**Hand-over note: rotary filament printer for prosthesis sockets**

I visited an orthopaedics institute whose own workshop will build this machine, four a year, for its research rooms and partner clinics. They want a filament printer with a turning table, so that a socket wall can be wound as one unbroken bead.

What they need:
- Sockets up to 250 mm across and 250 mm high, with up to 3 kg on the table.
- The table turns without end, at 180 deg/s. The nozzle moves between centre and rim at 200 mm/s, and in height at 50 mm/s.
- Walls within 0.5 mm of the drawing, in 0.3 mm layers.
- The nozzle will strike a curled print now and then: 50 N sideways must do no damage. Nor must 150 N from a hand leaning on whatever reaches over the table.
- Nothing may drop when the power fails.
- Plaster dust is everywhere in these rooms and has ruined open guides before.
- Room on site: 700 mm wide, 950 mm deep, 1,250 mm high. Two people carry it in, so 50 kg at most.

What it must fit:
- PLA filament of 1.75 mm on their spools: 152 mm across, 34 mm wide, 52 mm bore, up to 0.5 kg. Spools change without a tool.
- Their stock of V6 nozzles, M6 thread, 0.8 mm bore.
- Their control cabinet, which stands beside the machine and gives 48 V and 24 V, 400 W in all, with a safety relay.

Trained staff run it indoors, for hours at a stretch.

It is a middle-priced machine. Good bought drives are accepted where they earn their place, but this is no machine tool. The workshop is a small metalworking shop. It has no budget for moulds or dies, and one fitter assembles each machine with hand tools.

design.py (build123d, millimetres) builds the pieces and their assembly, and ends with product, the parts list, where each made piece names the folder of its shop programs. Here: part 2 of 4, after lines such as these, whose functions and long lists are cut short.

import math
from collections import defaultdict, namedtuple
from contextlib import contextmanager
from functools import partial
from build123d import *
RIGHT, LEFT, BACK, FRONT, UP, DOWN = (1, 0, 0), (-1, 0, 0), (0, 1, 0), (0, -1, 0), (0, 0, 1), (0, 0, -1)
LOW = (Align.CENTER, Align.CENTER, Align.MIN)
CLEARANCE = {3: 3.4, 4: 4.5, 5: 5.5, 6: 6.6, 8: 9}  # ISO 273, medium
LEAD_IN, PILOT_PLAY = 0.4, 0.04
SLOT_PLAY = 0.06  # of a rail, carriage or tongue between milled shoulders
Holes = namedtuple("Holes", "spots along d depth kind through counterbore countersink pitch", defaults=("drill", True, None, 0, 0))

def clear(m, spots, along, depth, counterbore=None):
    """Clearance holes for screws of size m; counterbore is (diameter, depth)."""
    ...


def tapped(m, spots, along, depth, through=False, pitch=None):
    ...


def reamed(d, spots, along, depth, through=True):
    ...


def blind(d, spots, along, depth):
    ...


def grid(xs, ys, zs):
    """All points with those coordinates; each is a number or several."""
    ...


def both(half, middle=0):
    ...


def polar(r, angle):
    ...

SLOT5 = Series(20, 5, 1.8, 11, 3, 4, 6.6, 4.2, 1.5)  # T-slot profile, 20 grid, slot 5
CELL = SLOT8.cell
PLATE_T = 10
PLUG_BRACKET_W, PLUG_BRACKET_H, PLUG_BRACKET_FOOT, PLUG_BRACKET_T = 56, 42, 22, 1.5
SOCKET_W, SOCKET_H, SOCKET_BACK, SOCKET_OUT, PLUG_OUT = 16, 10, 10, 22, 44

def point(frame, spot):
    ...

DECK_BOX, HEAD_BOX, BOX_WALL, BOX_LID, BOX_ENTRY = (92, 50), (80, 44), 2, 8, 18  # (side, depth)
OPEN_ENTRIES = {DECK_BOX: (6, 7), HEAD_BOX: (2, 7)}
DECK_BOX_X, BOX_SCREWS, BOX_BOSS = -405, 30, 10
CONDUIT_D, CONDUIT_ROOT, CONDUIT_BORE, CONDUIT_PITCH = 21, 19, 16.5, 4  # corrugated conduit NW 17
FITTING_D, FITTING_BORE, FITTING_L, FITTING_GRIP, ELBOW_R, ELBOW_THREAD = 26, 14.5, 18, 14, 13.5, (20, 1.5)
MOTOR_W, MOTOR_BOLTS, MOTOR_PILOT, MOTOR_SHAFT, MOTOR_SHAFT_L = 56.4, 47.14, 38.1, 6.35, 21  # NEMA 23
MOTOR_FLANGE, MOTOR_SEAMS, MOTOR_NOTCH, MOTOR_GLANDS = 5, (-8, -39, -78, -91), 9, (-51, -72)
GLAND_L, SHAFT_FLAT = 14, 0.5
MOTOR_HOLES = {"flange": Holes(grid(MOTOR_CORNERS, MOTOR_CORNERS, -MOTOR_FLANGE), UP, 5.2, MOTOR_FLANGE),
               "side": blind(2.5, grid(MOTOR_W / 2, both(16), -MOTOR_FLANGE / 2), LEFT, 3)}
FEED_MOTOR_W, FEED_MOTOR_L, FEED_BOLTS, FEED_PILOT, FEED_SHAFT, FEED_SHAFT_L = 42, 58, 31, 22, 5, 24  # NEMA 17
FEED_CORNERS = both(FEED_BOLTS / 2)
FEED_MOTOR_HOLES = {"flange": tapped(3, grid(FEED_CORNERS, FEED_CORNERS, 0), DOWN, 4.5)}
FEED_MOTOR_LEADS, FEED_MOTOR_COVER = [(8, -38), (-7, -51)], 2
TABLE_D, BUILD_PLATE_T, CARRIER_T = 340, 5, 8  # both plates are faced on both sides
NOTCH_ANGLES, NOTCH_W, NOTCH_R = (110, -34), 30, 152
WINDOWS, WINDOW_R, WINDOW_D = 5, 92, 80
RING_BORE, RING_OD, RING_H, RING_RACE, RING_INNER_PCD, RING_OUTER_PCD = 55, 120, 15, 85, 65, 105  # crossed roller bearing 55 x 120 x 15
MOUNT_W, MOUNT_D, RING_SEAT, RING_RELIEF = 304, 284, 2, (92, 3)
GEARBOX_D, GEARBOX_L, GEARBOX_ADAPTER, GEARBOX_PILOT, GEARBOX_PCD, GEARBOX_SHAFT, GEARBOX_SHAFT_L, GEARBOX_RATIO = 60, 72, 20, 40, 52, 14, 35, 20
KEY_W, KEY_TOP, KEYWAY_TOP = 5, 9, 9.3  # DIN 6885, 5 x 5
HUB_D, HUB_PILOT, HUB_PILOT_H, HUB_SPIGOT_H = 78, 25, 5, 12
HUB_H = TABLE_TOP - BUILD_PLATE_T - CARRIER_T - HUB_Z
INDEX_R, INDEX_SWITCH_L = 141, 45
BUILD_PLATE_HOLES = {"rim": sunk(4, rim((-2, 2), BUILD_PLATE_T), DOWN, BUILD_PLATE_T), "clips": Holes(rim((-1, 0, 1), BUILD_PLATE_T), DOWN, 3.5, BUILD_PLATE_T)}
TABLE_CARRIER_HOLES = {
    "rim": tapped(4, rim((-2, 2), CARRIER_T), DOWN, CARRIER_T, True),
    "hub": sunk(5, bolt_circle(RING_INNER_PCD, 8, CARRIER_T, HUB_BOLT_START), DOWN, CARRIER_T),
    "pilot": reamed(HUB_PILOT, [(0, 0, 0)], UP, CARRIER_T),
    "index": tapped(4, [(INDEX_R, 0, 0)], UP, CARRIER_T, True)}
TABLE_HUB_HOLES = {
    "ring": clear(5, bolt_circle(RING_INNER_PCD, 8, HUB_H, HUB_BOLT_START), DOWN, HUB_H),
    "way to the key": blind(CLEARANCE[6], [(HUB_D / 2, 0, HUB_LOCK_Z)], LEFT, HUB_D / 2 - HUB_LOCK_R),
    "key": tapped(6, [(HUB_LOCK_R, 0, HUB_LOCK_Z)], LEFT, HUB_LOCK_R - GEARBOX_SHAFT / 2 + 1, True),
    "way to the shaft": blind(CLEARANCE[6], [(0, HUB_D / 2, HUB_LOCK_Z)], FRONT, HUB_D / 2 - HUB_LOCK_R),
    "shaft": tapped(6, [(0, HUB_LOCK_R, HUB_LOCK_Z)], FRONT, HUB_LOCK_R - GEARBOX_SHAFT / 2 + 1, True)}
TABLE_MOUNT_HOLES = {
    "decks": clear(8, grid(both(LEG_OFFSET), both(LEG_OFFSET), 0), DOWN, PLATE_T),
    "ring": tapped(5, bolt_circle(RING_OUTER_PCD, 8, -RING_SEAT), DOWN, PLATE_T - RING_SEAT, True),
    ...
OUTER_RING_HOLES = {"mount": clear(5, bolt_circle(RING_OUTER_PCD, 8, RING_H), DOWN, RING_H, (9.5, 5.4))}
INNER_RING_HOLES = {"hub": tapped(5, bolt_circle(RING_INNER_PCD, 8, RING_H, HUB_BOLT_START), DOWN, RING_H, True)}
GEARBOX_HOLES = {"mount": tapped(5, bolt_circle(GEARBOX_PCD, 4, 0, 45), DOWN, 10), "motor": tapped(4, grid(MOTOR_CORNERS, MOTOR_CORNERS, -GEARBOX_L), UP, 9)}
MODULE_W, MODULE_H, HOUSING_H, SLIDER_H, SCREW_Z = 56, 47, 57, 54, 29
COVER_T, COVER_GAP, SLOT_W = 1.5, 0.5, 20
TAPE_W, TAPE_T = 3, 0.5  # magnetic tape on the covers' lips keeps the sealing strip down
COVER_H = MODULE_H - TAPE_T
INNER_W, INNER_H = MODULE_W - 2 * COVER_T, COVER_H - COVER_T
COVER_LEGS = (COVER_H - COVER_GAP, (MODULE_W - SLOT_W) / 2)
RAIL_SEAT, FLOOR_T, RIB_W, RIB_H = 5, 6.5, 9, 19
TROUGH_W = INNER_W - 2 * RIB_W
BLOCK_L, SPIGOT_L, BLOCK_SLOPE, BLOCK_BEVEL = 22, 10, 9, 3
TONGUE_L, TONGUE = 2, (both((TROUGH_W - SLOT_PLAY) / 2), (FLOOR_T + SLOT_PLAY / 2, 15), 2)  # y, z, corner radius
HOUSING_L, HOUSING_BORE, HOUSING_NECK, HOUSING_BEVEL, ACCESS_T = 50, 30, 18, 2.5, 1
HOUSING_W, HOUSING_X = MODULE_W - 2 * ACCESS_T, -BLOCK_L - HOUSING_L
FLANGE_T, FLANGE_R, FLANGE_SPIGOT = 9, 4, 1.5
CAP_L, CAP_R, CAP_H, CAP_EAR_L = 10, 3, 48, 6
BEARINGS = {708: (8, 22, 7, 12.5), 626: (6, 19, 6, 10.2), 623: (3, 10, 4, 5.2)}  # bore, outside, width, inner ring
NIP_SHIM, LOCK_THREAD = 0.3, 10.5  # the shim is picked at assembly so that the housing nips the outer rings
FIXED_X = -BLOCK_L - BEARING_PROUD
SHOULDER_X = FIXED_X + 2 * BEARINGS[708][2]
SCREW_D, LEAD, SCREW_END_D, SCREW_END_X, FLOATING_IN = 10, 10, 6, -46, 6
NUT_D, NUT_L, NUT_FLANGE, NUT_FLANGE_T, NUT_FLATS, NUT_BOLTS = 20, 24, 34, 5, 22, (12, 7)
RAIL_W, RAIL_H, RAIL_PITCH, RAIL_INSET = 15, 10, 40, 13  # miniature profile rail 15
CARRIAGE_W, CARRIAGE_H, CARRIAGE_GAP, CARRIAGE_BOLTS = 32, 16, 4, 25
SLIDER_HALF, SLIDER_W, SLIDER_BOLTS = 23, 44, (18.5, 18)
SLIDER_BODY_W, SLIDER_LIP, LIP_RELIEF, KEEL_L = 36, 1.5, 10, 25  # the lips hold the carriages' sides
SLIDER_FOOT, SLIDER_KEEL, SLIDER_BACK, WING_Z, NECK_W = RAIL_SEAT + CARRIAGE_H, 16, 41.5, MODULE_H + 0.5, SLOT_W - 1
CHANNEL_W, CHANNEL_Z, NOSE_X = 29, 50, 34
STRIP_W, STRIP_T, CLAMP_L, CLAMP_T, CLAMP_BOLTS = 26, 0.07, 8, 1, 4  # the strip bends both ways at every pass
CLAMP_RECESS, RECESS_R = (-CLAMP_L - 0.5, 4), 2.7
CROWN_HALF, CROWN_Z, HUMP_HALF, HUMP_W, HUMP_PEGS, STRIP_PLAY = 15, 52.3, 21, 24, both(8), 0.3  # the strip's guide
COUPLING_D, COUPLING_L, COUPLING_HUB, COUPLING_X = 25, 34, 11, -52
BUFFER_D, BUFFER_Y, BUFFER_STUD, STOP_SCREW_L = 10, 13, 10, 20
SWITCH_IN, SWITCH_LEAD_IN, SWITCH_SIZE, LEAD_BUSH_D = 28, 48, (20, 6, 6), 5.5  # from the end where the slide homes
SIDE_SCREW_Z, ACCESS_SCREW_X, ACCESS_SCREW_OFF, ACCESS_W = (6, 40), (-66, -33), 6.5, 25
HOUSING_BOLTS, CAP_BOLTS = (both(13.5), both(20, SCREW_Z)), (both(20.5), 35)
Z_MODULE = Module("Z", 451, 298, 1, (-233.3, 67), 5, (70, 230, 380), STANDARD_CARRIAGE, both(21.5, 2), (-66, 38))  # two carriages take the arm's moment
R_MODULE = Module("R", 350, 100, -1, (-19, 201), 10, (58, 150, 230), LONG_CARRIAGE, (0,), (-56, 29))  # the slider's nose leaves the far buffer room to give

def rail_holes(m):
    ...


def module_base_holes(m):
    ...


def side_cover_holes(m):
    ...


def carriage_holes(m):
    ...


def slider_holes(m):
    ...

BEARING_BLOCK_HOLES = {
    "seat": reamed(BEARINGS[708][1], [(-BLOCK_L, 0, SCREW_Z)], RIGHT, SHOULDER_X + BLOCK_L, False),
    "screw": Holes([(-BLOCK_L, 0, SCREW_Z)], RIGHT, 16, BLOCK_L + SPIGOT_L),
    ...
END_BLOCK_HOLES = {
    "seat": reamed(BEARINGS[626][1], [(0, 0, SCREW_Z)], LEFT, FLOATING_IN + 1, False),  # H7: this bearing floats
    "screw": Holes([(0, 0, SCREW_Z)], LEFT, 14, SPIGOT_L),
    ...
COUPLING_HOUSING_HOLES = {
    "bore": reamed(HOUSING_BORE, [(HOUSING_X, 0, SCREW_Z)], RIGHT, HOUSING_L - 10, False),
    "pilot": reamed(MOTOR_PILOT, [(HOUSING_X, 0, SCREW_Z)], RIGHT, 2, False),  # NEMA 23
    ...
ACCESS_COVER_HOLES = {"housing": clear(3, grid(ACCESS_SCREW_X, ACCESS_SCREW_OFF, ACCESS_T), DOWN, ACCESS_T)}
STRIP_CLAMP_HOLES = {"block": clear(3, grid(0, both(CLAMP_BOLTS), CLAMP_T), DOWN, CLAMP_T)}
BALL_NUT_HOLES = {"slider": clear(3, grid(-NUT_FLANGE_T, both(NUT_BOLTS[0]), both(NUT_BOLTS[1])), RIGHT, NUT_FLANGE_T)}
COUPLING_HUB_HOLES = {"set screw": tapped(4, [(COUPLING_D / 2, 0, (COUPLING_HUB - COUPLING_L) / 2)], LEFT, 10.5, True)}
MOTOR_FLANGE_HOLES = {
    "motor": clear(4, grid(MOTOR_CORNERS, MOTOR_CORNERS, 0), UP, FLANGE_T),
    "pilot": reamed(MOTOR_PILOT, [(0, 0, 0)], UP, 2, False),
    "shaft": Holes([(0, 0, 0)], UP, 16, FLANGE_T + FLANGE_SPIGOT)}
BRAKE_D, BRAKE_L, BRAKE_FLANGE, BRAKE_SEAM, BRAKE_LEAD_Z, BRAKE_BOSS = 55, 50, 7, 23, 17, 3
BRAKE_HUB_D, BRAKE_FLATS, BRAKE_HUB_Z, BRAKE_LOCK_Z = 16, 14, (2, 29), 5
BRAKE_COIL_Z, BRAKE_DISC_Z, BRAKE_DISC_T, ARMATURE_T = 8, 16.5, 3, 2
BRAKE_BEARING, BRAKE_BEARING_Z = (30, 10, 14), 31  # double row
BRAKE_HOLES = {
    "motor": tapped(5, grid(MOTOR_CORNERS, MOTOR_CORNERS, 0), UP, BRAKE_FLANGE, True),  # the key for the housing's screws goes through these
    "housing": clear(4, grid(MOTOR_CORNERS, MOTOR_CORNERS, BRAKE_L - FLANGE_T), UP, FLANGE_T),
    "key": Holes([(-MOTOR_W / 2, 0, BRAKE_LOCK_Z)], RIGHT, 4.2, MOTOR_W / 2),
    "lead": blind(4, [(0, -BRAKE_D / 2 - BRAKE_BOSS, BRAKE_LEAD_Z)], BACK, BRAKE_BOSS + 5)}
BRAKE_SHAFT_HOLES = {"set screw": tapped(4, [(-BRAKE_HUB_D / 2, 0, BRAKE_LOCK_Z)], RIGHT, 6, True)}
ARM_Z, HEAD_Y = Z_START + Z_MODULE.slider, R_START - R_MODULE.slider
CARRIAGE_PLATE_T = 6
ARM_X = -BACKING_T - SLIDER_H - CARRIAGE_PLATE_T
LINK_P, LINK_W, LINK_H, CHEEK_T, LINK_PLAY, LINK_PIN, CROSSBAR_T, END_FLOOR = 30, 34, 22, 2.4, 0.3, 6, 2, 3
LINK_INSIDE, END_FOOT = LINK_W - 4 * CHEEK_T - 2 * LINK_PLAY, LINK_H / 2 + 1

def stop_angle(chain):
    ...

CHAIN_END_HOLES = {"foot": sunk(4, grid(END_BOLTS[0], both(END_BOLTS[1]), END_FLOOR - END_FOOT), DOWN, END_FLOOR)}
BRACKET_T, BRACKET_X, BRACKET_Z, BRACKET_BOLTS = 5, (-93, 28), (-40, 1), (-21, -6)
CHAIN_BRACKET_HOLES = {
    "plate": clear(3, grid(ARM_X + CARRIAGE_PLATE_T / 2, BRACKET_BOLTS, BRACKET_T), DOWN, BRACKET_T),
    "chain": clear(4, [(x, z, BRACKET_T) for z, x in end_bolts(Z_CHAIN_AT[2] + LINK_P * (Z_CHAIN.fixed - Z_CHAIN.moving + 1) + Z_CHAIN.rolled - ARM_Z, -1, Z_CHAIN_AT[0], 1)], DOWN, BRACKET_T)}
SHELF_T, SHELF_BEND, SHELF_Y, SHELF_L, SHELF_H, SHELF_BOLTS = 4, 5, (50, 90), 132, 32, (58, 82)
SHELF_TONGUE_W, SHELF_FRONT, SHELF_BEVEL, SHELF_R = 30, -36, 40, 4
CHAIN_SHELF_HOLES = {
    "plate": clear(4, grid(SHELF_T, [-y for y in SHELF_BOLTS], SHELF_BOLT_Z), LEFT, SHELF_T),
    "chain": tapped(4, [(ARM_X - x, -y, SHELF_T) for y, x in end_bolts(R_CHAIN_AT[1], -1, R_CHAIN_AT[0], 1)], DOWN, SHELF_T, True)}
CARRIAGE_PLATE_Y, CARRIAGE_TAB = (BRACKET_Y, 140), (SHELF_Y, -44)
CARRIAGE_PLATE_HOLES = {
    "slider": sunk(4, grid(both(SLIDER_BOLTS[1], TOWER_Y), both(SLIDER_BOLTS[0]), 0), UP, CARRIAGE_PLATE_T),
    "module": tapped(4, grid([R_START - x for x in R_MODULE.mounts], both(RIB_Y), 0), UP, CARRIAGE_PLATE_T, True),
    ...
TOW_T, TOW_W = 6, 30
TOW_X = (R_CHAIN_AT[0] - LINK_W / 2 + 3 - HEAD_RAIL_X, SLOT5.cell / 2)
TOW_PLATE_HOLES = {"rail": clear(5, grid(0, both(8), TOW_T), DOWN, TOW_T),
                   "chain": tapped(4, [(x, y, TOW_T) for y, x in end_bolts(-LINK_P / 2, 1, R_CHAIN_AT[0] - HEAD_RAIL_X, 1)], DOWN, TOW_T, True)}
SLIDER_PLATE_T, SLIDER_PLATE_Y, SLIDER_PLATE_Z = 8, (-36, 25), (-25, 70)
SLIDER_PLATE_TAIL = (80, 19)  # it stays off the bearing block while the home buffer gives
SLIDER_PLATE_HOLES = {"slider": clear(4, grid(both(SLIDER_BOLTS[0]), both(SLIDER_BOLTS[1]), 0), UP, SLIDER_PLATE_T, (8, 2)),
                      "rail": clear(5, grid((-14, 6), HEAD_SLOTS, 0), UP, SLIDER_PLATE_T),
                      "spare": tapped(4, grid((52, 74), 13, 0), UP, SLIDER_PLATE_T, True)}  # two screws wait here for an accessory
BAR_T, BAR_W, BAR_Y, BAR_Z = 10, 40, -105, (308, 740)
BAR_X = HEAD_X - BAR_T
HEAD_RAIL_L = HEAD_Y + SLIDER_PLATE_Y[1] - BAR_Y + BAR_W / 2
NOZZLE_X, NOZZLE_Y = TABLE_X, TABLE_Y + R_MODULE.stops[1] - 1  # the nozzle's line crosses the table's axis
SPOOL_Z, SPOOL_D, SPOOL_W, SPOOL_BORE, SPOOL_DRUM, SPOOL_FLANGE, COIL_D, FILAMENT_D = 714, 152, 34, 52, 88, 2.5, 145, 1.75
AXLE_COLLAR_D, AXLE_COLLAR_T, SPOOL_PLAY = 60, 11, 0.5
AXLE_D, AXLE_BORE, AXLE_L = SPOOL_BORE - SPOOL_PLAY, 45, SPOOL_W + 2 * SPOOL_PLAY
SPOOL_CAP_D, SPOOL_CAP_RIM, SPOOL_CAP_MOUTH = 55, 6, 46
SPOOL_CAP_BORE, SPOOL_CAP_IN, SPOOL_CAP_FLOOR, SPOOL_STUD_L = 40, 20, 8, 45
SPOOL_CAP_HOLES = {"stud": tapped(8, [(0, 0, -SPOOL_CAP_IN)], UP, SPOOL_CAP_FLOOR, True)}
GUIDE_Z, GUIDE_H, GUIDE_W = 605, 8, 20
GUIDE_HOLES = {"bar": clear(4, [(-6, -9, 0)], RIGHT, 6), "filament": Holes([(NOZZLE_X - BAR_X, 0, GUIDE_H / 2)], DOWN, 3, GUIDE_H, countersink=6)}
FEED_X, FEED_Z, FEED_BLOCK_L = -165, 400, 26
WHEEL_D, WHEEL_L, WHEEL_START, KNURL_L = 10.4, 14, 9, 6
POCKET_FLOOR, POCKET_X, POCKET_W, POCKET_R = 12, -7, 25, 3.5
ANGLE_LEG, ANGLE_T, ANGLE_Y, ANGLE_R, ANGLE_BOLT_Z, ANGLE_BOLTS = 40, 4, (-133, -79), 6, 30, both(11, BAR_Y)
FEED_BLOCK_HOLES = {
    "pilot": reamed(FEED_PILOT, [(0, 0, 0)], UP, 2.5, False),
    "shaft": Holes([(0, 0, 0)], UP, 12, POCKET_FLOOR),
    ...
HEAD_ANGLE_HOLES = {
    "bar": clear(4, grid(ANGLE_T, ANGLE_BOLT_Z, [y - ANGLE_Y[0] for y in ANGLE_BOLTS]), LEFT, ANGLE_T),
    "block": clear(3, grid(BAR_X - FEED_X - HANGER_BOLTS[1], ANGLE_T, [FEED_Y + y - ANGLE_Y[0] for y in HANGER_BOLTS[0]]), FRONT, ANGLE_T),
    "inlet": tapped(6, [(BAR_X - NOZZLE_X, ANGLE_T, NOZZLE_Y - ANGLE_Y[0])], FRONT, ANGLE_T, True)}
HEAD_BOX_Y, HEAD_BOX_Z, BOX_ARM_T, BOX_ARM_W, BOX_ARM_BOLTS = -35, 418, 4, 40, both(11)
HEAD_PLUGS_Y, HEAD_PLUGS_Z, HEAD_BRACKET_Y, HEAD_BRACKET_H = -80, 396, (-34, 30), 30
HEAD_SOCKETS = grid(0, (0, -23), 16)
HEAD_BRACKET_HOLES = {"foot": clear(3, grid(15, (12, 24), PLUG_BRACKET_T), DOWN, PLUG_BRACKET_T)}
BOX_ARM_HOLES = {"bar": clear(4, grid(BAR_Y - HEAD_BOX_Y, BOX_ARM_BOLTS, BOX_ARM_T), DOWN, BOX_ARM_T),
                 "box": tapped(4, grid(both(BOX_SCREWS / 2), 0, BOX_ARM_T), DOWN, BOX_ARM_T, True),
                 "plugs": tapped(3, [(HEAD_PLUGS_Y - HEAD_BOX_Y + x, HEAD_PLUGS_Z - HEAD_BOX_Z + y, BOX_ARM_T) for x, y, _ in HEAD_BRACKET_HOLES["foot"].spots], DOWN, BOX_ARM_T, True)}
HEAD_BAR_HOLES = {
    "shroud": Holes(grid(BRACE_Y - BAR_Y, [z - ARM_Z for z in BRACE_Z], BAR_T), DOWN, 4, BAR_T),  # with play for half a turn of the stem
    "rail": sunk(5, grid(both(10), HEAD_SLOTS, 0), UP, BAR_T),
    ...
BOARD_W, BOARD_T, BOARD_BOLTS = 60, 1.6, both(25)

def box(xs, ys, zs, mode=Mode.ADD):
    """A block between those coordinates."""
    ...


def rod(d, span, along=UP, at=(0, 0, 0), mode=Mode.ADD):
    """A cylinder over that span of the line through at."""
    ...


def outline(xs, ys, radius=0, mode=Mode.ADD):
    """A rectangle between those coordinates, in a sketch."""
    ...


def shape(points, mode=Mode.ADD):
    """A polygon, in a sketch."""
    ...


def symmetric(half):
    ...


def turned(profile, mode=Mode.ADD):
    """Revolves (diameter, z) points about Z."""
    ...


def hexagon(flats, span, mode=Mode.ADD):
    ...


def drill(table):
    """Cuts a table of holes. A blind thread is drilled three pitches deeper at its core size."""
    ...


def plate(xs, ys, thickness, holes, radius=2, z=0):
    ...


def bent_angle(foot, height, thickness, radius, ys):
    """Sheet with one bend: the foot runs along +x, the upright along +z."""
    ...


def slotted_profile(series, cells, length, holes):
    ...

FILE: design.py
def entry_height(size):
    return (size[1] - BOX_LID) / 2 + 3


def box_entries(size):
    """Cable entries, two in each side: (place on the wall, way inward)."""
    side = size[0]
    return [(point(Rot(0, 0, turn), (side / 2, y, entry_height(size))), point(Rot(0, 0, turn), LEFT)) for turn in (0, 90, 180, 270) for y in both(side / 5)]


def junction_box(size, screw_y):
    side, depth = size
    with BuildPart() as part:
        with BuildSketch():
            RectangleRounded(side, side, 6)
        extrude(amount=depth - BOX_LID)
        offset(amount=-BOX_WALL, openings=part.faces().sort_by(Axis.Z)[-1])
        with Locations(*grid(BOARD_BOLTS, BOARD_BOLTS, 0)):
            Cylinder(3.5, BOX_BOSS, align=LOW)
        drill({"bosses": blind(2.3, grid(BOARD_BOLTS, BOARD_BOLTS, BOX_BOSS), DOWN, BOX_BOSS - 1), "mount": clear(4, grid(both(BOX_SCREWS / 2), screw_y, BOX_WALL), DOWN, BOX_WALL)})
        drill({k: Holes([at], way, BOX_ENTRY, BOX_WALL if k in OPEN_ENTRIES[size] else BOX_WALL / 2) for k, (at, way) in enumerate(box_entries(size))})
    return part.part


def junction_lid(size):
    side, depth = size
    with BuildPart() as part:
        with BuildSketch(Plane.XY.offset(depth - BOX_LID)):
            RectangleRounded(side, side, 6)
        extrude(amount=BOX_LID)
        fillet(part.edges().group_by(Axis.Z)[-1], 3)
        with BuildSketch(Plane.XY.offset(depth - BOX_LID - 3)):
            RectangleRounded(side - 2 * BOX_WALL, side - 2 * BOX_WALL, 4)
        extrude(amount=3)
        with BuildSketch(Plane.XY.offset(depth - BOX_LID - 3)):
            RectangleRounded(side - 2 * BOX_WALL - 3, side - 2 * BOX_WALL - 3, 2.5)
        extrude(amount=BOX_LID + 3 - BOX_WALL, mode=Mode.SUBTRACT)
    return part.part


def make_deck_box():
    return junction_box(DECK_BOX, (DECK_BOX[0] - CELL) / 2)


def make_head_box():
    return junction_box(HEAD_BOX, 0)


def make_box_grommet():
    with BuildPart() as part:
        turned([(0, -1.5), (BOX_ENTRY + 4, -1.5), (BOX_ENTRY + 4, 0), (BOX_ENTRY, 0), (BOX_ENTRY, BOX_WALL), (BOX_ENTRY + 2, BOX_WALL), (BOX_ENTRY - 1, BOX_WALL + 2), (0, BOX_WALL + 2)])
        with BuildSketch():
            SlotOverall(13, 6)
        extrude(amount=2 * BOX_WALL, both=True, mode=Mode.SUBTRACT)
    return part.part


def fitting_sleeve(along, at):
    """The end of a fitting that grips the conduit."""
    rod(FITTING_D, (0, FITTING_L), along, at)
    rod(FITTING_BORE, (0, FITTING_L), along, at, Mode.SUBTRACT)
    rod(CONDUIT_D + 0.1, (FITTING_L - FITTING_GRIP, FITTING_L), along, at, Mode.SUBTRACT)


def make_conduit_elbow():
    with BuildPart() as part:
        with BuildSketch() as section:
            Circle(FITTING_D / 2 - 1)
            Circle(FITTING_BORE / 2, mode=Mode.SUBTRACT)
        revolve(section.sketch, Axis((0, ELBOW_R, 0), LEFT), 90)
        fitting_sleeve(BACK, (0, ELBOW_R, ELBOW_R))
        turned([(FITTING_BORE, 0), (ELBOW_THREAD[0], 0), (ELBOW_THREAD[0], -PLATE_T), (FITTING_BORE + 2, -PLATE_T), (FITTING_BORE, 1 - PLATE_T)])
    return part.part


def make_conduit_fitting():
    with BuildPart() as part:
        turned([(FITTING_BORE, 0), (BOX_ENTRY, 0), (BOX_ENTRY, BOX_WALL), (BOX_ENTRY + 1, BOX_WALL), (BOX_ENTRY - 1, BOX_WALL + 3), (FITTING_BORE, BOX_WALL + 3)])
        with PolarLocations(0, 2, 0, 180):  # slits let the barb spring
            Box(FITTING_D, 2, FITTING_L, align=LOW, mode=Mode.SUBTRACT)
        fitting_sleeve(DOWN, (0, 0, 0))
    return part.part


def make_conduit():
    count = 2 * round(CONDUIT_PATH.length / CONDUIT_PITCH)
    planes, across = [], Vector(RIGHT)
    for k in range(count + 1):
        way = CONDUIT_PATH % (k / count)
        across = (across - way * across.dot(way)).normalized()
        planes.append(Plane(CONDUIT_PATH @ (k / count), across, way))
    with BuildPart() as part:
        loft([Face(Wire.make_circle((CONDUIT_ROOT if k % 2 else CONDUIT_D) / 2, plane)) for k, plane in enumerate(planes)], ruled=True, clean=False)
        loft([Face(Wire.make_circle(CONDUIT_BORE / 2, plane)) for plane in planes[::2]], ruled=True, clean=False, mode=Mode.SUBTRACT)
    return part.part


def make_earth_lug():
    with BuildPart() as part:
        with BuildSketch():
            Circle(4.25)
            outline(both(1.7), (0, 9))
            Circle(2.15, mode=Mode.SUBTRACT)
        extrude(amount=0.8)
        rod(4.9, (7.8, 18.3), BACK, (0, 0, 2))
    return part.part


def make_terminal_strip():
    with BuildPart() as part:
        box(both(32), both(9), (0, BOARD_T))
        box(both(21.5), both(9), (0, 16))
        drill({"box": Holes(grid(BOARD_BOLTS, 0, BOARD_T), DOWN, 3.2, BOARD_T), "clamps": blind(3, grid([5 * k - 17.5 for k in range(8)], both(4.5), 16), DOWN, 4)})
    return part.part


# ================================================================ table
def table_outline():
    Circle(TABLE_D / 2)
    with Locations(*(Rot(0, 0, a) for a in NOTCH_ANGLES)):
        outline((NOTCH_R, TABLE_D), both(NOTCH_W / 2), 4, Mode.SUBTRACT)


def make_build_plate():
    with BuildPart() as part:
        with BuildSketch():
            table_outline()
        extrude(amount=BUILD_PLATE_T)
        drill(BUILD_PLATE_HOLES)
    return part.part


def make_table_carrier():
    with BuildPart() as part:
        with BuildSketch():
            table_outline()
            with PolarLocations(WINDOW_R, WINDOWS, 180):
                Circle(WINDOW_D / 2, mode=Mode.SUBTRACT)
        extrude(amount=CARRIER_T)
        drill(TABLE_CARRIER_HOLES)
    return part.part


def make_table_hub():
    spigot, pilot, top, c = RING_BORE - 0.02, HUB_PILOT - PILOT_PLAY, HUB_H + HUB_PILOT_H, LEAD_IN
    with BuildPart() as part:
        turned([(GEARBOX_SHAFT, -HUB_SPIGOT_H + c), (GEARBOX_SHAFT + 2 * c, -HUB_SPIGOT_H), (spigot - 2 * c, -HUB_SPIGOT_H), (spigot, c - HUB_SPIGOT_H), (spigot, 0), (HUB_D, 0),
                (HUB_D, HUB_H), (pilot, HUB_H), (pilot, top - c), (pilot - 2 * c, top), (GEARBOX_SHAFT, top)])
        box((0, KEYWAY_TOP), both(KEY_W / 2), (-HUB_SPIGOT_H, top), Mode.SUBTRACT)
        drill(TABLE_HUB_HOLES)
    return part.part


def make_table_mount():
    with BuildPart() as part:
        with BuildSketch():
            RectangleRounded(MOUNT_W, MOUNT_D, 3)
        extrude(amount=-PLATE_T)
        Hole(RING_RELIEF[0] / 2, RING_RELIEF[1])
        drill({"seat": reamed(RING_OD + PILOT_PLAY, [(0, 0, 0)], DOWN, RING_SEAT, False), "pilot": reamed(GEARBOX_PILOT, [(0, 0, -PLATE_T)], UP, PLATE_T), **TABLE_MOUNT_HOLES})
    return part.part


def make_table_bearing_outer_ring():
    race, mid = RING_RACE, RING_H / 2
    with BuildPart() as part:
        turned([(race + 1, 0), (RING_OD - 1, 0), (RING_OD, 0.5), (RING_OD, RING_H), (race + 1, RING_H), (race + 1, mid + 3.5), (race + 8, mid), (race + 1, mid - 3.5)])
        drill(OUTER_RING_HOLES)
    return part.part


def make_table_bearing_inner_ring():
    race, mid = RING_RACE, RING_H / 2
    with BuildPart() as part:
        turned([(RING_BORE, 0), (race - 1.1, 0), (race - 1.1, mid - 4.5), (race + 7.9, mid), (race - 1.1, mid + 4.5), (race - 1.1, RING_H), (RING_BORE + 1.2, RING_H), (RING_BORE, RING_H - 0.6)])
        drill(INNER_RING_HOLES)
    return part.part


def make_gearbox_housing():
    with BuildPart() as part:
        with BuildSketch(Plane.XY.offset(-GEARBOX_L)):
            RectangleRounded(GEARBOX_D + 1, GEARBOX_D + 1, FLANGE_R)
        extrude(amount=GEARBOX_ADAPTER)
        rod(GEARBOX_D, (-GEARBOX_L, 0))
        rod(GEARBOX_PILOT - PILOT_PLAY, (0, 3))
        turned([(0, 3), (17.06, 3), (17.06, -18), (42, -18), (42, -46), (20.06, -46), (20.06, 2 - GEARBOX_L), (MOTOR_PILOT, 2 - GEARBOX_L), (MOTOR_PILOT, -GEARBOX_L), (0, -GEARBOX_L)], Mode.SUBTRACT)
        drill(GEARBOX_HOLES)
    return part.part


def make_gearbox_output():
    with BuildPart() as part:
        turned([(0, -45.8), (40, -45.8), (40, -18.2), (17, -18.2), (17, 5), (GEARBOX_SHAFT, 5), (GEARBOX_SHAFT, GEARBOX_SHAFT_L - 0.5), (GEARBOX_SHAFT - 1, GEARBOX_SHAFT_L), (0, GEARBOX_SHAFT_L)])
        box((0, KEY_TOP), both(KEY_W / 2), (11, GEARBOX_SHAFT_L - 2))
    return part.part


def flatted_shaft(d, span, mode=Mode.ADD):
    """A shaft along Z with its flat toward +x."""
    with BuildSketch(Plane.XY.offset(span[0])) as section:
        Circle(d / 2)
        outline((d / 2 - SHAFT_FLAT, d), both(d), mode=Mode.SUBTRACT)
    extrude(section.sketch, span[1] - span[0], mode=mode)


def make_gearbox_input():
    with BuildPart() as part:
        rod(20, (4 - GEARBOX_L, -46.2))
        flatted_shaft(MOTOR_SHAFT, (-GEARBOX_L, MOTOR_SHAFT_L - GEARBOX_L), Mode.SUBTRACT)
    return part.part


def make_index_switch():
    with BuildPart() as part:
        rod(8, (-INDEX_SWITCH_L, 0))
    return part.part


# ================================================================ motors: the flange's face on z = 0, the shaft along +z
def motor_body(top, bottom):
    """The square frame with its corners notched for the flange screws."""
    with BuildSketch(Plane.XY.offset(bottom)) as section:
        Rectangle(MOTOR_W, MOTOR_W)
        with GridLocations(MOTOR_W, MOTOR_W, 2, 2):
            RectangleRounded(2 * MOTOR_NOTCH, 2 * MOTOR_NOTCH, 4.2, mode=Mode.SUBTRACT)
        chamfer([v for v in section.vertices() if max(abs(v.X), abs(v.Y)) > MOTOR_W / 2 - 0.1], 1.5)
    extrude(section.sketch, top - bottom)


def make_motor_front_shield():
    with BuildPart() as part:
        with BuildSketch():
            RectangleRounded(MOTOR_W, MOTOR_W, FLANGE_R)
        extrude(amount=-MOTOR_FLANGE)
        motor_body(-MOTOR_FLANGE, MOTOR_SEAMS[0])
        rod(MOTOR_PILOT - PILOT_PLAY, (0, 1.6))
        rod(22, (MOTOR_SEAMS[0], MOTOR_SEAMS[0] + 7), mode=Mode.SUBTRACT)
        Hole(7)
        drill(MOTOR_HOLES)
    return part.part


def make_motor_stator():
    with BuildPart() as part:
        motor_body(*MOTOR_SEAMS[:2])
        with BuildSketch(Plane.XY.offset(MOTOR_SEAMS[1])):
            Circle(15.2)
            with PolarLocations(18, 8, 22.5):
                Rectangle(9, 3)  # the gaps between the eight wound poles
        extrude(amount=MOTOR_SEAMS[0] - MOTOR_SEAMS[1], mode=Mode.SUBTRACT)
    return part.part


def make_motor_rear_housing():
    top, bottom = MOTOR_SEAMS[1:3]
    with BuildPart() as part:
        motor_body(top, bottom)
        turned([(0, top), (22, top), (22, top - 7), (14, top - 7), (14, top - 8.5), (46, top - 8.5), (46, bottom), (0, bottom)], Mode.SUBTRACT)
        drill({"glands": Holes(grid(0, -MOTOR_W / 2, MOTOR_GLANDS), BACK, 8, 7)})
    return part.part


def make_motor_cap():
    top, bottom = MOTOR_SEAMS[2:]
    with BuildPart() as part:
        motor_body(top, bottom)
        rod(46, (bottom + 2, top), mode=Mode.SUBTRACT)
    return part.part


def make_motor_encoder():
    floor = MOTOR_SEAMS[3] + 2
    with BuildPart() as part:
        rod(44, (floor + 3, floor + 4.6))
        with PolarLocations(18, 3, 60):
            rod(4, (floor, floor + 3))
        box((9, 19), both(5), (floor + 4.6, floor + 9))  # reading head
    return part.part


def make_motor_bearing():
    with BuildPart() as part:
        turned([(8.04, 0.2), (18, 0.2), (18, 0), (22, 0), (22, 7), (18, 7), (18, 6.8), (8.04, 6.8)])
    return part.part


def make_motor_rotor():
    front, rear, disc = MOTOR_SEAMS[0], MOTOR_SEAMS[1], MOTOR_SEAMS[2] - 1
    with BuildPart() as part:
        turned([(0, disc), (32, disc), (32, disc + 1), (8, disc + 1), (8, rear), (11, rear), (11, rear + 2), (30, rear + 2), (30, front - 2), (11, front - 2), (11, front), (8, front), (8, 1), (0, 1)])
        flatted_shaft(MOTOR_SHAFT, (1, MOTOR_SHAFT_L))
    return part.part


def make_motor_gland():
    with BuildPart() as part:
        turned([(0, -5), (8, -5), (8, 0), (10, 0), (10, GLAND_L - 2), (8, GLAND_L), (0, GLAND_L)])
        hexagon(11, (0, 3))
        hexagon(11, (5.5, GLAND_L - 3))
        Hole(3.1)
    return part.part


def make_feed_motor_case():
    with BuildPart() as part:
        with BuildSketch() as section:
            Rectangle(FEED_MOTOR_W, FEED_MOTOR_W)
            chamfer(section.vertices(), 2.5)
        extrude(amount=-FEED_MOTOR_L)
        with BuildSketch(Plane.XY.offset(FEED_MOTOR_COVER - FEED_MOTOR_L)):  # the rear cover's seam
            add(section.sketch)
            offset(amount=-0.4, kind=Kind.INTERSECTION, mode=Mode.SUBTRACT)
        extrude(amount=0.4, mode=Mode.SUBTRACT)
        rod(FEED_PILOT - PILOT_PLAY, (0, 2))
        turned([(0, 2), (5.06, 2), (5.06, -8), (22.4, -8), (22.4, -32), (5.06, -32), (5.06, -43), (30, -43), (30, -55), (0, -55)], Mode.SUBTRACT)
        for y, z in FEED_MOTOR_LEADS:
            rod(9, (FEED_MOTOR_W / 2, FEED_MOTOR_W / 2 + 5), LEFT, (0, y, z))
        drill({**FEED_MOTOR_HOLES, "tie screws": blind(5.5, grid(FEED_CORNERS, FEED_CORNERS, -FEED_MOTOR_L), UP, 1)})
    return part.part


def make_feed_motor_screw():
    with BuildPart() as part:
        turned([(0, 0), (5.5, 0), (5.5, 1.4), (3.6, 2.2), (0, 2.2)])
        hexagon(2, (1, 2.2), Mode.SUBTRACT)
    return part.part


def make_feed_motor_rotor():
    with BuildPart() as part:
        turned([(0, -49), (24, -49), (24, -48), (FEED_SHAFT, -48), (FEED_SHAFT, -31.8), (22, -31.8), (22, -8.2), (FEED_SHAFT, -8.2), (FEED_SHAFT, 5), (0, 5)])
        flatted_shaft(FEED_SHAFT, (5, FEED_SHAFT_L))
    return part.part


# ================================================================ linear modules
def module_base(m):
    span = (SPIGOT_L, m.length - SPIGOT_L)
    with BuildPart() as part:
        box(span, both(INNER_W / 2), (0, RIB_H))
        box(span, both(TROUGH_W / 2), (FLOOR_T, RIB_H), Mode.SUBTRACT)  # locates the blocks' tongues
        box(span, both((RAIL_W + SLOT_PLAY) / 2), (RAIL_SEAT, FLOOR_T), Mode.SUBTRACT)  # locates the rail
        drill(module_base_holes(m))
    return part.part


def side_cover(m):
    with BuildPart() as part:
        bent_angle(*COVER_LEGS, COVER_T, COVER_T, both((m.length - COVER_GAP) / 2))  # bent, so its corner is round
        drill(side_cover_holes(m))
    return part.part


def make_z_module_base():
    return module_base(Z_MODULE)


def make_r_module_base():
    return module_base(R_MODULE)


def make_z_side_cover():
    return side_cover(Z_MODULE)


def make_r_side_cover():
    return side_cover(R_MODULE)


def bevelled(width, bevel):
    return symmetric([(width / 2, 0), (width / 2, HOUSING_H - bevel), (width / 2 - bevel, HOUSING_H)])


def spigot(way):
    """What lies under the side covers: a pad for the strip, and a tongue that registers between the base's ribs."""
    with BuildSketch(Plane.YZ) as section:
        outline(both(INNER_W / 2), (0, MODULE_H))
        for side in (-1, 1):
            outline((side * (SLOT_W / 2 - 3.2), side * MODULE_W), (INNER_H, HOUSING_H), 3.2, Mode.SUBTRACT)
        fillet([v for v in section.vertices() if abs(v.X) > INNER_W / 2 - 0.1 and v.Y > 1], COVER_T + 0.5)
    extrude(section.sketch, way * SPIGOT_L)
    with BuildSketch(Plane.YZ.offset(way * SPIGOT_L)) as tongue:
        outline(*TONGUE)
    extrude(tongue.sketch, way * TONGUE_L)
    chamfer(edges().group_by(Axis.X)[-1 if way > 0 else 0], LEAD_IN)


def make_bearing_block():
    with BuildPart() as part:
        with BuildSketch(Plane.YZ):
            shape(bevelled(MODULE_W, BLOCK_BEVEL))
        extrude(amount=-BLOCK_L)
        with BuildSketch(Plane.XZ):
            shape([(0, HOUSING_H), (-BLOCK_SLOPE, HOUSING_H), (0, HOUSING_H - BLOCK_SLOPE)])
        extrude(amount=MODULE_W, both=True, mode=Mode.SUBTRACT)
        spigot(1)
        with BuildSketch(Plane.XY.offset(MODULE_H)):  # recess for the strip's clamp
            outline(CLAMP_RECESS, both(CHANNEL_W / 2), RECESS_R)
        extrude(amount=HOUSING_H - MODULE_H, mode=Mode.SUBTRACT)
        drill(BEARING_BLOCK_HOLES)
    return part.part


def make_end_block():
    with BuildPart() as part:
        spigot(-1)
        drill(END_BLOCK_HOLES)
    return part.part


def make_coupling_housing():
    with BuildPart() as part:
        with BuildSketch(Plane.YZ.offset(HOUSING_X)):
            shape(bevelled(HOUSING_W, HOUSING_BEVEL))
        extrude(amount=HOUSING_L)
        drill(COUPLING_HOUSING_HOLES)
    return part.part


def make_access_cover():
    """One of the two halves on each side, which meet on the screw's line."""
    return plate((HOUSING_X + 0.3, -BLOCK_L - 0.3), (0.2, ACCESS_W), ACCESS_T, ACCESS_COVER_HOLES, 1)


def make_strip_clamp():
    return plate(both(CLAMP_L / 2 - 0.2), both(STRIP_W / 2), CLAMP_T, STRIP_CLAMP_HOLES, 1)


def make_end_cap():
    with BuildPart() as part:
        with BuildSketch(Plane.YZ):
            outline(both(MODULE_W / 2), (0, CAP_H), CAP_R + 0.5)
        extrude(amount=CAP_L)
        fillet(part.edges().group_by(Axis.X)[-1], CAP_R)
        with BuildSketch(Plane.YZ):
            outline(both(INNER_W / 2), (COVER_T, INNER_H), 1.5)
            with Locations(*((y, CAP_BOLTS[1]) for y in CAP_BOLTS[0])):
                Circle(3.5, mode=Mode.SUBTRACT)
        extrude(amount=CAP_L - 2.5, mode=Mode.SUBTRACT)
        for side in (-1, 1):  # ears on both sides of the strip's clamp
            box((-CAP_EAR_L, 0), (side * CHANNEL_W / 2, side * (MODULE_W / 2 - CAP_R - 0.5)), (COVER_H + 0.3, CAP_H))
        drill({"block": blind(2.3, grid(0, *CAP_BOLTS), RIGHT, CAP_L - 2.5)})
    return part.part


def slider(m):
    keel = (m.body[0], m.body[0] + KEEL_L)
    with BuildPart() as part:
        box(m.body, both(SLIDER_BODY_W / 2), (SLIDER_FOOT, SLIDER_BACK))
        for side in (-1, 1):
            box((keel[1] + LIP_RELIEF, m.body[1]), (side * (CARRIAGE_W + SLOT_PLAY) / 2, side * SLIDER_BODY_W / 2), (SLIDER_FOOT - SLIDER_LIP, SLIDER_FOOT))
        box(keel, both(CARRIAGE_W / 2), (SLIDER_KEEL, SLIDER_FOOT))
        box(both(SLIDER_HALF), both(NECK_W / 2), (SLIDER_BACK, WING_Z))
        box(both(SLIDER_HALF), both(SLIDER_W / 2), (WING_Z, SLIDER_H))
        box(both(SLIDER_HALF), both(CHANNEL_W / 2), (CHANNEL_Z, SLIDER_H), Mode.SUBTRACT)  # the sealing strip runs through here
        drill(slider_holes(m))
    return part.part


def make_z_slider():
    return slider(Z_MODULE)


def make_r_slider():
    return slider(R_MODULE)


def under_strip(ends, lift=0, mode=Mode.ADD):
    """In a sketch: what lies under the strip's way over the slider, raised by lift. Each ramp is two arcs of one radius."""
    rise, run = CROWN_Z - MODULE_H, NOSE_X - CROWN_HALF
    slope = 2 * math.atan2(rise, run)
    foot, crown = (NOSE_X, MODULE_H + lift), (CROWN_HALF, CROWN_Z + lift)
    turn = (CROWN_HALF + run / 2 + lift * math.sin(slope), MODULE_H + rise / 2 + lift * math.cos(slope))
    with BuildLine(mode=Mode.PRIVATE) as way:
        TangentArc(foot, turn, tangent=(-1, 0))
        TangentArc(crown, turn, tangent=(1, 0))
        mirror(about=Plane.YZ)
        Line(*symmetric([crown]))
        Polyline(foot, (ends[1], foot[1]), (ends[1], INNER_H), (ends[0], INNER_H), (ends[0], foot[1]), (-NOSE_X, foot[1]))
    make_face(way.edges(), mode=mode)


def make_strip_guide():
    with BuildPart() as part:
        with BuildSketch(Plane.XZ):
            under_strip(both(2 * NOSE_X))
            outline(both(HUMP_HALF), (CHANNEL_Z, SLIDER_H), mode=Mode.INTERSECT)
        extrude(amount=HUMP_W / 2, both=True)
        for x in HUMP_PEGS:
            rod(3.7, (CHANNEL_Z - 3, CHANNEL_Z), at=(x, 0, 0))
        chamfer(part.edges().group_by(Axis.Z)[0], LEAD_IN)
    return part.part


def make_slider_cover():
    with BuildPart() as part:
        with BuildSketch(Plane.XZ):
            shape(symmetric([(NOSE_X, WING_Z), (NOSE_X, SLIDER_H - 3), (NOSE_X - 5, SLIDER_H)]))
        extrude(amount=SLIDER_W / 2, both=True)
        box(both(SLIDER_HALF + 0.2), both(SLIDER_W), (WING_Z, SLIDER_H), Mode.SUBTRACT)
        box(both(SLIDER_HALF + 0.2), both(CHANNEL_W / 2 - 0.15), (CHANNEL_Z, SLIDER_H))
        with BuildSketch(Plane.XZ):  # the tunnel, whose ends lay the strip down again
            under_strip(both(2 * NOSE_X), STRIP_T + STRIP_PLAY)
        extrude(amount=STRIP_W / 2 + 0.3, both=True, mode=Mode.SUBTRACT)
    return part.part


def clamp_places(m):
    return (-CLAMP_L / 2, m.length - CLAMP_L / 2)


def sealing_strip(m):
    """Its origin lies under the slider."""
    ends = (0.2 - CLAMP_L - m.slider, m.length - 0.2 - m.slider)
    with BuildPart() as part:
        with BuildSketch(Plane.XZ):
            under_strip(ends, STRIP_T)
            under_strip(ends, mode=Mode.SUBTRACT)
        extrude(amount=STRIP_W / 2, both=True)
        drill({"clamps": clear(3, grid([x - m.slider for x in clamp_places(m)], both(CLAMP_BOLTS), MODULE_H), UP, STRIP_T)})
    return part.part


def magnetic_tape(m):
    with BuildPart() as part:
        Box(m.length - 2 * CLAMP_L, TAPE_W, TAPE_T, align=LOW)
    return part.part


def guide_rail(m):
    with BuildPart() as part:
        box((RAIL_INSET, m.length - RAIL_INSET), both(RAIL_W / 2), (0, RAIL_H))
        for y in both(RAIL_W / 2):
            box((0, m.length), both(1.2, y), (6, 8.4), Mode.SUBTRACT)  # ball tracks
        drill(rail_holes(m))
    return part.part


def guide_carriage(m):
    span = both(m.carriage.length / 2)
    with BuildPart() as part:
        box(span, both(CARRIAGE_W / 2), (CARRIAGE_GAP, CARRIAGE_H))
        box(span, both(RAIL_W / 2 + 0.04), (0, RAIL_H + 0.3), Mode.SUBTRACT)
        for y in both(RAIL_W / 2):
            box(span, both(1.16, y), (6.04, 8.36))  # rows of balls
        drill(carriage_holes(m))
    return part.part

def ball_screw(m):
    """Along Z, which is the module's X."""
    journal, far = BEARINGS[708][0], m.length - FLOATING_IN
    groove = far + BEARINGS[626][2]
    with BuildPart() as part:
        turned([(0, FIXED_X - LOCK_THREAD), (journal, FIXED_X - LOCK_THREAD), (journal, SHOULDER_X), (SCREW_D, SHOULDER_X), (SCREW_D, far), (SCREW_END_D, far), (SCREW_END_D, groove),
                (5, groove), (5, groove + 0.75), (SCREW_END_D, groove + 0.75), (SCREW_END_D, groove + 2.5), (SCREW_END_D - 1, groove + 3), (0, groove + 3)])
        flatted_shaft(SCREW_END_D, (SCREW_END_X, FIXED_X - LOCK_THREAD))
    return part.part


def make_ball_nut():
    with BuildPart() as part:
        rod(NUT_FLANGE, (-NUT_FLANGE_T, 0), RIGHT)
        box(both(NUT_L), both(NUT_FLANGE), both(NUT_FLATS / 2), Mode.INTERSECT)
        rod(NUT_D - PILOT_PLAY, (0, NUT_L - 2), RIGHT)
        chamfer(part.edges().sort_by(Axis.X)[-1], 0.8)
        rod(SCREW_D + 0.1, both(NUT_L), RIGHT, mode=Mode.SUBTRACT)
        drill(BALL_NUT_HOLES)
    return part.part


def sector(r, start, end):
    return [(0, 0), polar(r, start), polar(r, (start + end) / 2), polar(r, end)]


def coupling_hub(bore, jaws):
    gap = COUPLING_L / 2 - COUPLING_HUB
    with BuildPart() as part:
        with BuildSketch(Plane.XY.offset(-gap)):
            for a in jaws:
                shape(sector(COUPLING_D, a - 30, a + 30))
            Circle(COUPLING_D / 2, mode=Mode.INTERSECT)
            Circle(5, mode=Mode.SUBTRACT)
        extrude(amount=2 * gap - 1)
        rod(COUPLING_D, (-COUPLING_L / 2, -gap))
        Hole(bore / 2)
        drill(COUPLING_HUB_HOLES)
    return part.part


def make_coupling_spider():
    with BuildPart() as part:
        with BuildSketch():
            Circle(4.8)
            for a in (45, 135, 225, 315):
                shape(sector(COUPLING_D / 2, a - 15, a + 15))
            Circle(3.5, mode=Mode.SUBTRACT)
        extrude(amount=COUPLING_L / 2 - COUPLING_HUB, both=True)
    return part.part


def buffer(m):
    with BuildPart() as part:
        rod(BUFFER_D, (0, m.buffer))
        rod(4, (-BUFFER_STUD, 0))
    return part.part


def make_home_switch():
    with BuildPart() as part:
        Box(*SWITCH_SIZE, align=LOW)
        Hole(CLEARANCE[3] / 2)
    return part.part


def make_lead_bush():
    with BuildPart() as part:
        rod(LEAD_BUSH_D, (-CARRIAGE_PLATE_T, 0))
        rod(LEAD_BUSH_D + 1.5, (0, 1))
        Hole(1.5)
    return part.part


def square_flange(span):
    """A motor-sized plate."""
    with BuildSketch(Plane.XY.offset(span[0])) as section:
        RectangleRounded(MOTOR_W, MOTOR_W, FLANGE_R)
    extrude(section.sketch, span[1] - span[0])


def make_motor_flange():
    with BuildPart() as part:
        square_flange((0, FLANGE_T))
        rod(MOTOR_PILOT - PILOT_PLAY, (FLANGE_T, FLANGE_T + FLANGE_SPIGOT))
        chamfer(part.edges().group_by(Axis.Z)[-1], LEAD_IN)
        drill(MOTOR_FLANGE_HOLES)
    return part.part


# ================================================================ Z brake
def make_brake_body():
    outside, _, width = BRAKE_BEARING
    with BuildPart() as part:
        turned([(0, 0), (BRAKE_D, 0), (BRAKE_D, BRAKE_SEAM - 0.5), (BRAKE_D - 1, BRAKE_SEAM), (BRAKE_D, BRAKE_SEAM + 0.5), (BRAKE_D, BRAKE_L), (0, BRAKE_L)])
        square_flange((0, BRAKE_FLANGE))
        square_flange((BRAKE_L - FLANGE_T, BRAKE_L))
        rod(MOTOR_PILOT - PILOT_PLAY, (BRAKE_L, BRAKE_L + FLANGE_SPIGOT))
        chamfer(part.edges().group_by(Axis.Z)[-1], LEAD_IN)
        rod(7, (BRAKE_D / 2 - 1, BRAKE_D / 2 + BRAKE_BOSS), FRONT, (0, 0, BRAKE_LEAD_Z))
        Hole(BRAKE_HUB_D / 2 + 0.6)
        rod(MOTOR_PILOT, (0, 2), mode=Mode.SUBTRACT)
        rod(40, (BRAKE_DISC_Z - ARMATURE_T - 0.1, BRAKE_DISC_Z + BRAKE_DISC_T + 0.1), mode=Mode.SUBTRACT)
        turned([(22, BRAKE_COIL_Z), (36, BRAKE_COIL_Z), (36, BRAKE_DISC_Z), (22, BRAKE_DISC_Z)], Mode.SUBTRACT)  # room for the coil
        rod(outside, (BRAKE_BEARING_Z, BRAKE_BEARING_Z + width), mode=Mode.SUBTRACT)
        drill(BRAKE_HOLES)
    return part.part


def make_brake_shaft():
    with BuildPart() as part:
        rod(BRAKE_HUB_D, BRAKE_HUB_Z)
        box(both(BRAKE_HUB_D), both(BRAKE_FLATS / 2), BRAKE_HUB_Z, Mode.INTERSECT)  # flats for the disc
        rod(BRAKE_BEARING[1] - PILOT_PLAY, (BRAKE_HUB_Z[1], BRAKE_L))
        flatted_shaft(MOTOR_SHAFT, (BRAKE_L, BRAKE_L + MOTOR_SHAFT_L))
        drill({"motor": reamed(MOTOR_SHAFT, [(0, 0, BRAKE_HUB_Z[0])], UP, MOTOR_SHAFT_L, False), **BRAKE_SHAFT_HOLES})
    return part.part


def make_brake_disc():
    with BuildPart() as part:
        Cylinder(19, BRAKE_DISC_T, align=LOW)
        with BuildSketch():
            Circle(BRAKE_HUB_D / 2 + 0.03)
            Rectangle(2 * BRAKE_HUB_D, BRAKE_FLATS + 0.06, mode=Mode.INTERSECT)
        extrude(amount=BRAKE_DISC_T, mode=Mode.SUBTRACT)
    return part.part


# ================================================================ arm and chains
def make_carriage_plate():
    with BuildPart() as part:
        with BuildSketch() as blank:
            outline(CARRIAGE_PLATE_Y, both(MODULE_W / 2))
            outline(CARRIAGE_TAB[0], (CARRIAGE_TAB[1], 0))
            fillet(blank.vertices(), 3)
        extrude(amount=CARRIAGE_PLATE_T)
        drill(CARRIAGE_PLATE_HOLES)
    return part.part


def make_chain_bracket():
    with BuildPart() as part:
        with BuildSketch() as blank:
            outline(BRACKET_X, BRACKET_Z)
            outline((BRACKET_X[0], ARM_X + 0.2), (-MODULE_W / 2 - 1, BRACKET_Z[1]), mode=Mode.SUBTRACT)
            fillet(blank.vertices(), 1)
        extrude(amount=BRACKET_T)
        drill(CHAIN_BRACKET_HOLES)
    return part.part


def shelf_plan(root):
    """The shelf from above, from that x at its root; its y runs toward the arm's free end."""
    rear, front, inner = -SHELF_Y[1], -SHELF_Y[0], SHELF_L - SHELF_TONGUE_W
    with BuildSketch() as plan:
        shape([(root, rear), (SHELF_L - SHELF_BEVEL, rear), (SHELF_L, rear + SHELF_BEVEL), (SHELF_L, -SHELF_FRONT), (inner, -SHELF_FRONT), (inner, front), (root, front)])
        fillet([v for v in plan.vertices() if v.X > root + 1], SHELF_R)
    return plan.sketch


def make_chain_shelf():
    plan = shelf_plan(SHELF_T + SHELF_BEND)
    with BuildPart() as part:
        bent_angle(SHELF_H, SHELF_H, SHELF_T, SHELF_BEND, (-SHELF_Y[1], -SHELF_Y[0]))
        extrude(plan, SHELF_T)
        drill(CHAIN_SHELF_HOLES)
    return part.part


def link_sides(chain):
    """One of a link's two side plates, at -y: eye at x = 0, pin one pitch on; the chain bends toward +z."""
    r, inner, stop = LINK_H / 2, LINK_INSIDE / 2, math.radians(stop_angle(chain))
    with BuildSketch(Plane.XZ.offset(LINK_W / 2 - CHEEK_T)) as eye_cheek:
        Circle(r)
        shape([(0, -r), (LINK_P - 4, -r), (LINK_P - 4, 0), (LINK_P - r - 0.5, 0), (LINK_P - r - 0.5, r), (0, r)])
        shape([(0, 0), (0, r), ((r * math.sin(stop) - r - 0.5) / math.cos(stop), r), polar(r + 0.5, 180 - stop_angle(chain))])  # this lug meets the link before, at the chain's radius
        with Locations((LINK_P, 0)):
            Circle(r + LINK_PLAY, mode=Mode.SUBTRACT)
        Circle(LINK_PIN / 2 + 0.15, mode=Mode.SUBTRACT)
        with Locations((9, -5.5)):
            Circle(1.8, mode=Mode.SUBTRACT)
    extrude(eye_cheek.sketch, CHEEK_T)
    box((r + 0.5, LINK_P - r - 0.5), (-LINK_W / 2, -inner), both(r))
    with BuildSketch(Plane.XZ.offset(inner)) as pin_cheek:
        outline((r + 0.5, LINK_P), both(r))
        with Locations((LINK_P, 0)):
            Circle(r)
    extrude(pin_cheek.sketch, CHEEK_T)
    rod(LINK_PIN, (inner, LINK_W / 2), FRONT, (LINK_P, 0, 0))


def chain_link(chain):
    r, inner = LINK_H / 2, LINK_INSIDE / 2
    with BuildPart() as part:
        link_sides(chain)
        box((0.3, LINK_P - 0.3), (LINK_PLAY - inner, 0), (-r, CROSSBAR_T - r))  # the outer bars meet when the chain is straight
        for zs in ((-r, CROSSBAR_T - r), (r - CROSSBAR_T, r)):
            box((r + 0.5, LINK_P - 7), (-inner, 0), zs)
        mirror(about=Plane.XZ)
    return part.part


def chain_end_link(chain):
    with BuildPart() as part:
        link_sides(chain)
        box((1, LINK_P - 1), (LINK_PLAY - LINK_INSIDE / 2, 0), (-END_FOOT, END_FLOOR - END_FOOT))
        box(both(3.5, LINK_P / 2), (-LINK_W / 2, 0), (-END_FOOT, END_FLOOR - END_FOOT))
        mirror(about=Plane.XZ)
        drill(CHAIN_END_HOLES)
    return part.part


# ================================================================ head
def make_slider_plate():
    with BuildPart() as part:
        with BuildSketch() as blank:
            outline(SLIDER_PLATE_Y, SLIDER_PLATE_Z)
            outline((0, SLIDER_PLATE_TAIL[0]), (SLIDER_PLATE_Z[0], SLIDER_PLATE_TAIL[1]))
            fillet(blank.vertices(), 2)
        extrude(amount=SLIDER_PLATE_T)
        drill(SLIDER_PLATE_HOLES)
    return part.part


def make_head_rail():
    return slotted_profile(SLOT5, 2, HEAD_RAIL_L, {})


def make_tow_plate():
    return plate(TOW_X, both(TOW_W / 2), TOW_T, TOW_PLATE_HOLES)


def make_head_bar():
    return plate(both(BAR_W / 2), [z - ARM_Z for z in BAR_Z], BAR_T, HEAD_BAR_HOLES, 0)


def make_box_arm():
    return plate((BAR_Y - HEAD_BOX_Y - 10, BOX_SCREWS), both(BOX_ARM_W / 2), BOX_ARM_T, BOX_ARM_HOLES)


def make_head_plug_bracket():
    with BuildPart() as part:
        bent_angle(PLUG_BRACKET_FOOT, HEAD_BRACKET_H, PLUG_BRACKET_T, PLUG_BRACKET_T, HEAD_BRACKET_Y)
        with Locations(*HEAD_SOCKETS):
            Box(4 * PLUG_BRACKET_T, SOCKET_H + 0.3, SOCKET_W + 0.3, mode=Mode.SUBTRACT)
        drill(HEAD_BRACKET_HOLES)
    return part.part


def make_head_angle():
    with BuildPart() as part:
        with BuildSketch():
            shape([(0, 0), (ANGLE_LEG, 0), (ANGLE_LEG, ANGLE_T), (ANGLE_T, ANGLE_T), (ANGLE_T, ANGLE_LEG), (0, ANGLE_LEG)])
        extrude(amount=ANGLE_Y[1] - ANGLE_Y[0])
        fillet(part.edges().filter_by(Axis.X).group_by(Axis.Y)[-1], ANGLE_R)
        drill(HEAD_ANGLE_HOLES)
    return part.part


def make_filament_guide():
    with BuildPart() as part:
        with BuildSketch() as blank:
            outline((-6, 0), (4.5 - GUIDE_W, 4.5))
            outline((NOZZLE_X - BAR_X - 5, 0), both(4.5))
            fillet(blank.vertices().group_by(Axis.X)[0], 3)
        extrude(amount=GUIDE_H / 2, both=True)
        drill(GUIDE_HOLES)
    return part.part


AXLE_PROFILE = [(AXLE_D - 2, AXLE_L), (AXLE_D, AXLE_L - 1), (AXLE_D, 0), (AXLE_COLLAR_D, 0), (AXLE_COLLAR_D, -AXLE_COLLAR_T)]
SPOOL_CAP_PROFILE = [(AXLE_BORE - SPOOL_PLAY - 2, -SPOOL_CAP_IN), (AXLE_BORE - SPOOL_PLAY, 1 - SPOOL_CAP_IN), (AXLE_BORE - SPOOL_PLAY, 0), (SPOOL_CAP_D, 0), (SPOOL_CAP_D, SPOOL_CAP_RIM)]
SPOOL_CAP_CUP = [(SPOOL_CAP_MOUTH, SPOOL_CAP_RIM), (SPOOL_CAP_MOUTH, SPOOL_CAP_RIM / 2), (SPOOL_CAP_BORE, 0), (SPOOL_CAP_BORE, SPOOL_CAP_FLOOR - SPOOL_CAP_IN)]


def make_spool_axle():
    with BuildPart() as part:
        turned([*AXLE_PROFILE, (CLEARANCE[8], -AXLE_COLLAR_T), (CLEARANCE[8], 0), (AXLE_BORE, 0), (AXLE_BORE, AXLE_L)])
    return part.part


def make_spool_cap():
    """Screwed on by hand until its rim is tight on the axle's end, which leaves the spool free."""
    with BuildPart() as part:
        turned([(0, -SPOOL_CAP_IN), *SPOOL_CAP_PROFILE, *SPOOL_CAP_CUP, (0, SPOOL_CAP_FLOOR - SPOOL_CAP_IN)])
        drill(SPOOL_CAP_HOLES)
    return part.part


def make_spool():
    w, t, rim_d = SPOOL_W, SPOOL_FLANGE, SPOOL_D - 5
    with BuildPart() as part:
        turned([(SPOOL_BORE, 0), (SPOOL_D, 0), (SPOOL_D, t), (SPOOL_DRUM, t), (SPOOL_DRUM, w - t), (SPOOL_D, w - t), (SPOOL_D, w + 1), (rim_d, w + 1), (rim_d, w), (SPOOL_BORE + 1, w), (SPOOL_BORE, w - 0.5)])
        with BuildSketch():
            for k in range(8):  # the drum is hollow between eight spokes
                shape(sector(SPOOL_DRUM / 2 - 2, 45 * k - 15, 45 * k + 15))
            Circle(SPOOL_BORE / 2 + 2.5, mode=Mode.SUBTRACT)
            with PolarLocations(SPOOL_DRUM / 2 + 13, 4):  # windows
                RectangleRounded(25, 19, 1.5)
        extrude(amount=w, mode=Mode.SUBTRACT)
        with BuildSketch(Plane.XY.offset(w)):  # ribs
            with PolarLocations((SPOOL_DRUM + rim_d) / 4, 4, 45):
                Rectangle((rim_d - SPOOL_DRUM) / 2 + 1, 1)
        extrude(amount=0.5)
    return part.part


def make_filament_coil():
    turns = 8
    width = SPOOL_W - 2 * SPOOL_FLANGE
    lay = width / turns
    with BuildPart() as part:
        with BuildSketch(Plane.XZ):
            with BuildLine():
                Spline(*((COIL_D / 2 - 0.5 * (k % 2 == 0), lay * k) for k in range(turns + 1)))
                Polyline((COIL_D / 2 - 0.5, width), (SPOOL_DRUM / 2, width), (SPOOL_DRUM / 2, 0), (COIL_D / 2 - 0.5, 0))
            make_face()
        revolve(axis=Axis.Z)
    return part.part


def make_feed_block():
    with BuildPart() as part:
        with BuildSketch():
            RectangleRounded(FEED_MOTOR_W, FEED_MOTOR_W, 1)
        extrude(amount=FEED_BLOCK_L)
        with BuildSketch(Plane.XY.offset(POCKET_FLOOR)):
            outline((POCKET_X, FEED_MOTOR_W), both(POCKET_W / 2), POCKET_R)
        extrude(amount=FEED_BLOCK_L, mode=Mode.SUBTRACT)
        drill(FEED_BLOCK_HOLES)
    return part.part


FEED_WHEEL_HOLES = {"set screw": tapped(3, [(WHEEL_D / 2, 0, 3.5)], LEFT, 3.5, True)}


def make_feed_wheel():
    with BuildPart() as part:
        Cylinder(WHEEL_D / 2, WHEEL_L, align=LOW)
        Hole(FEED_SHAFT / 2)
        drill(FEED_WHEEL_HOLES)
    return part.part
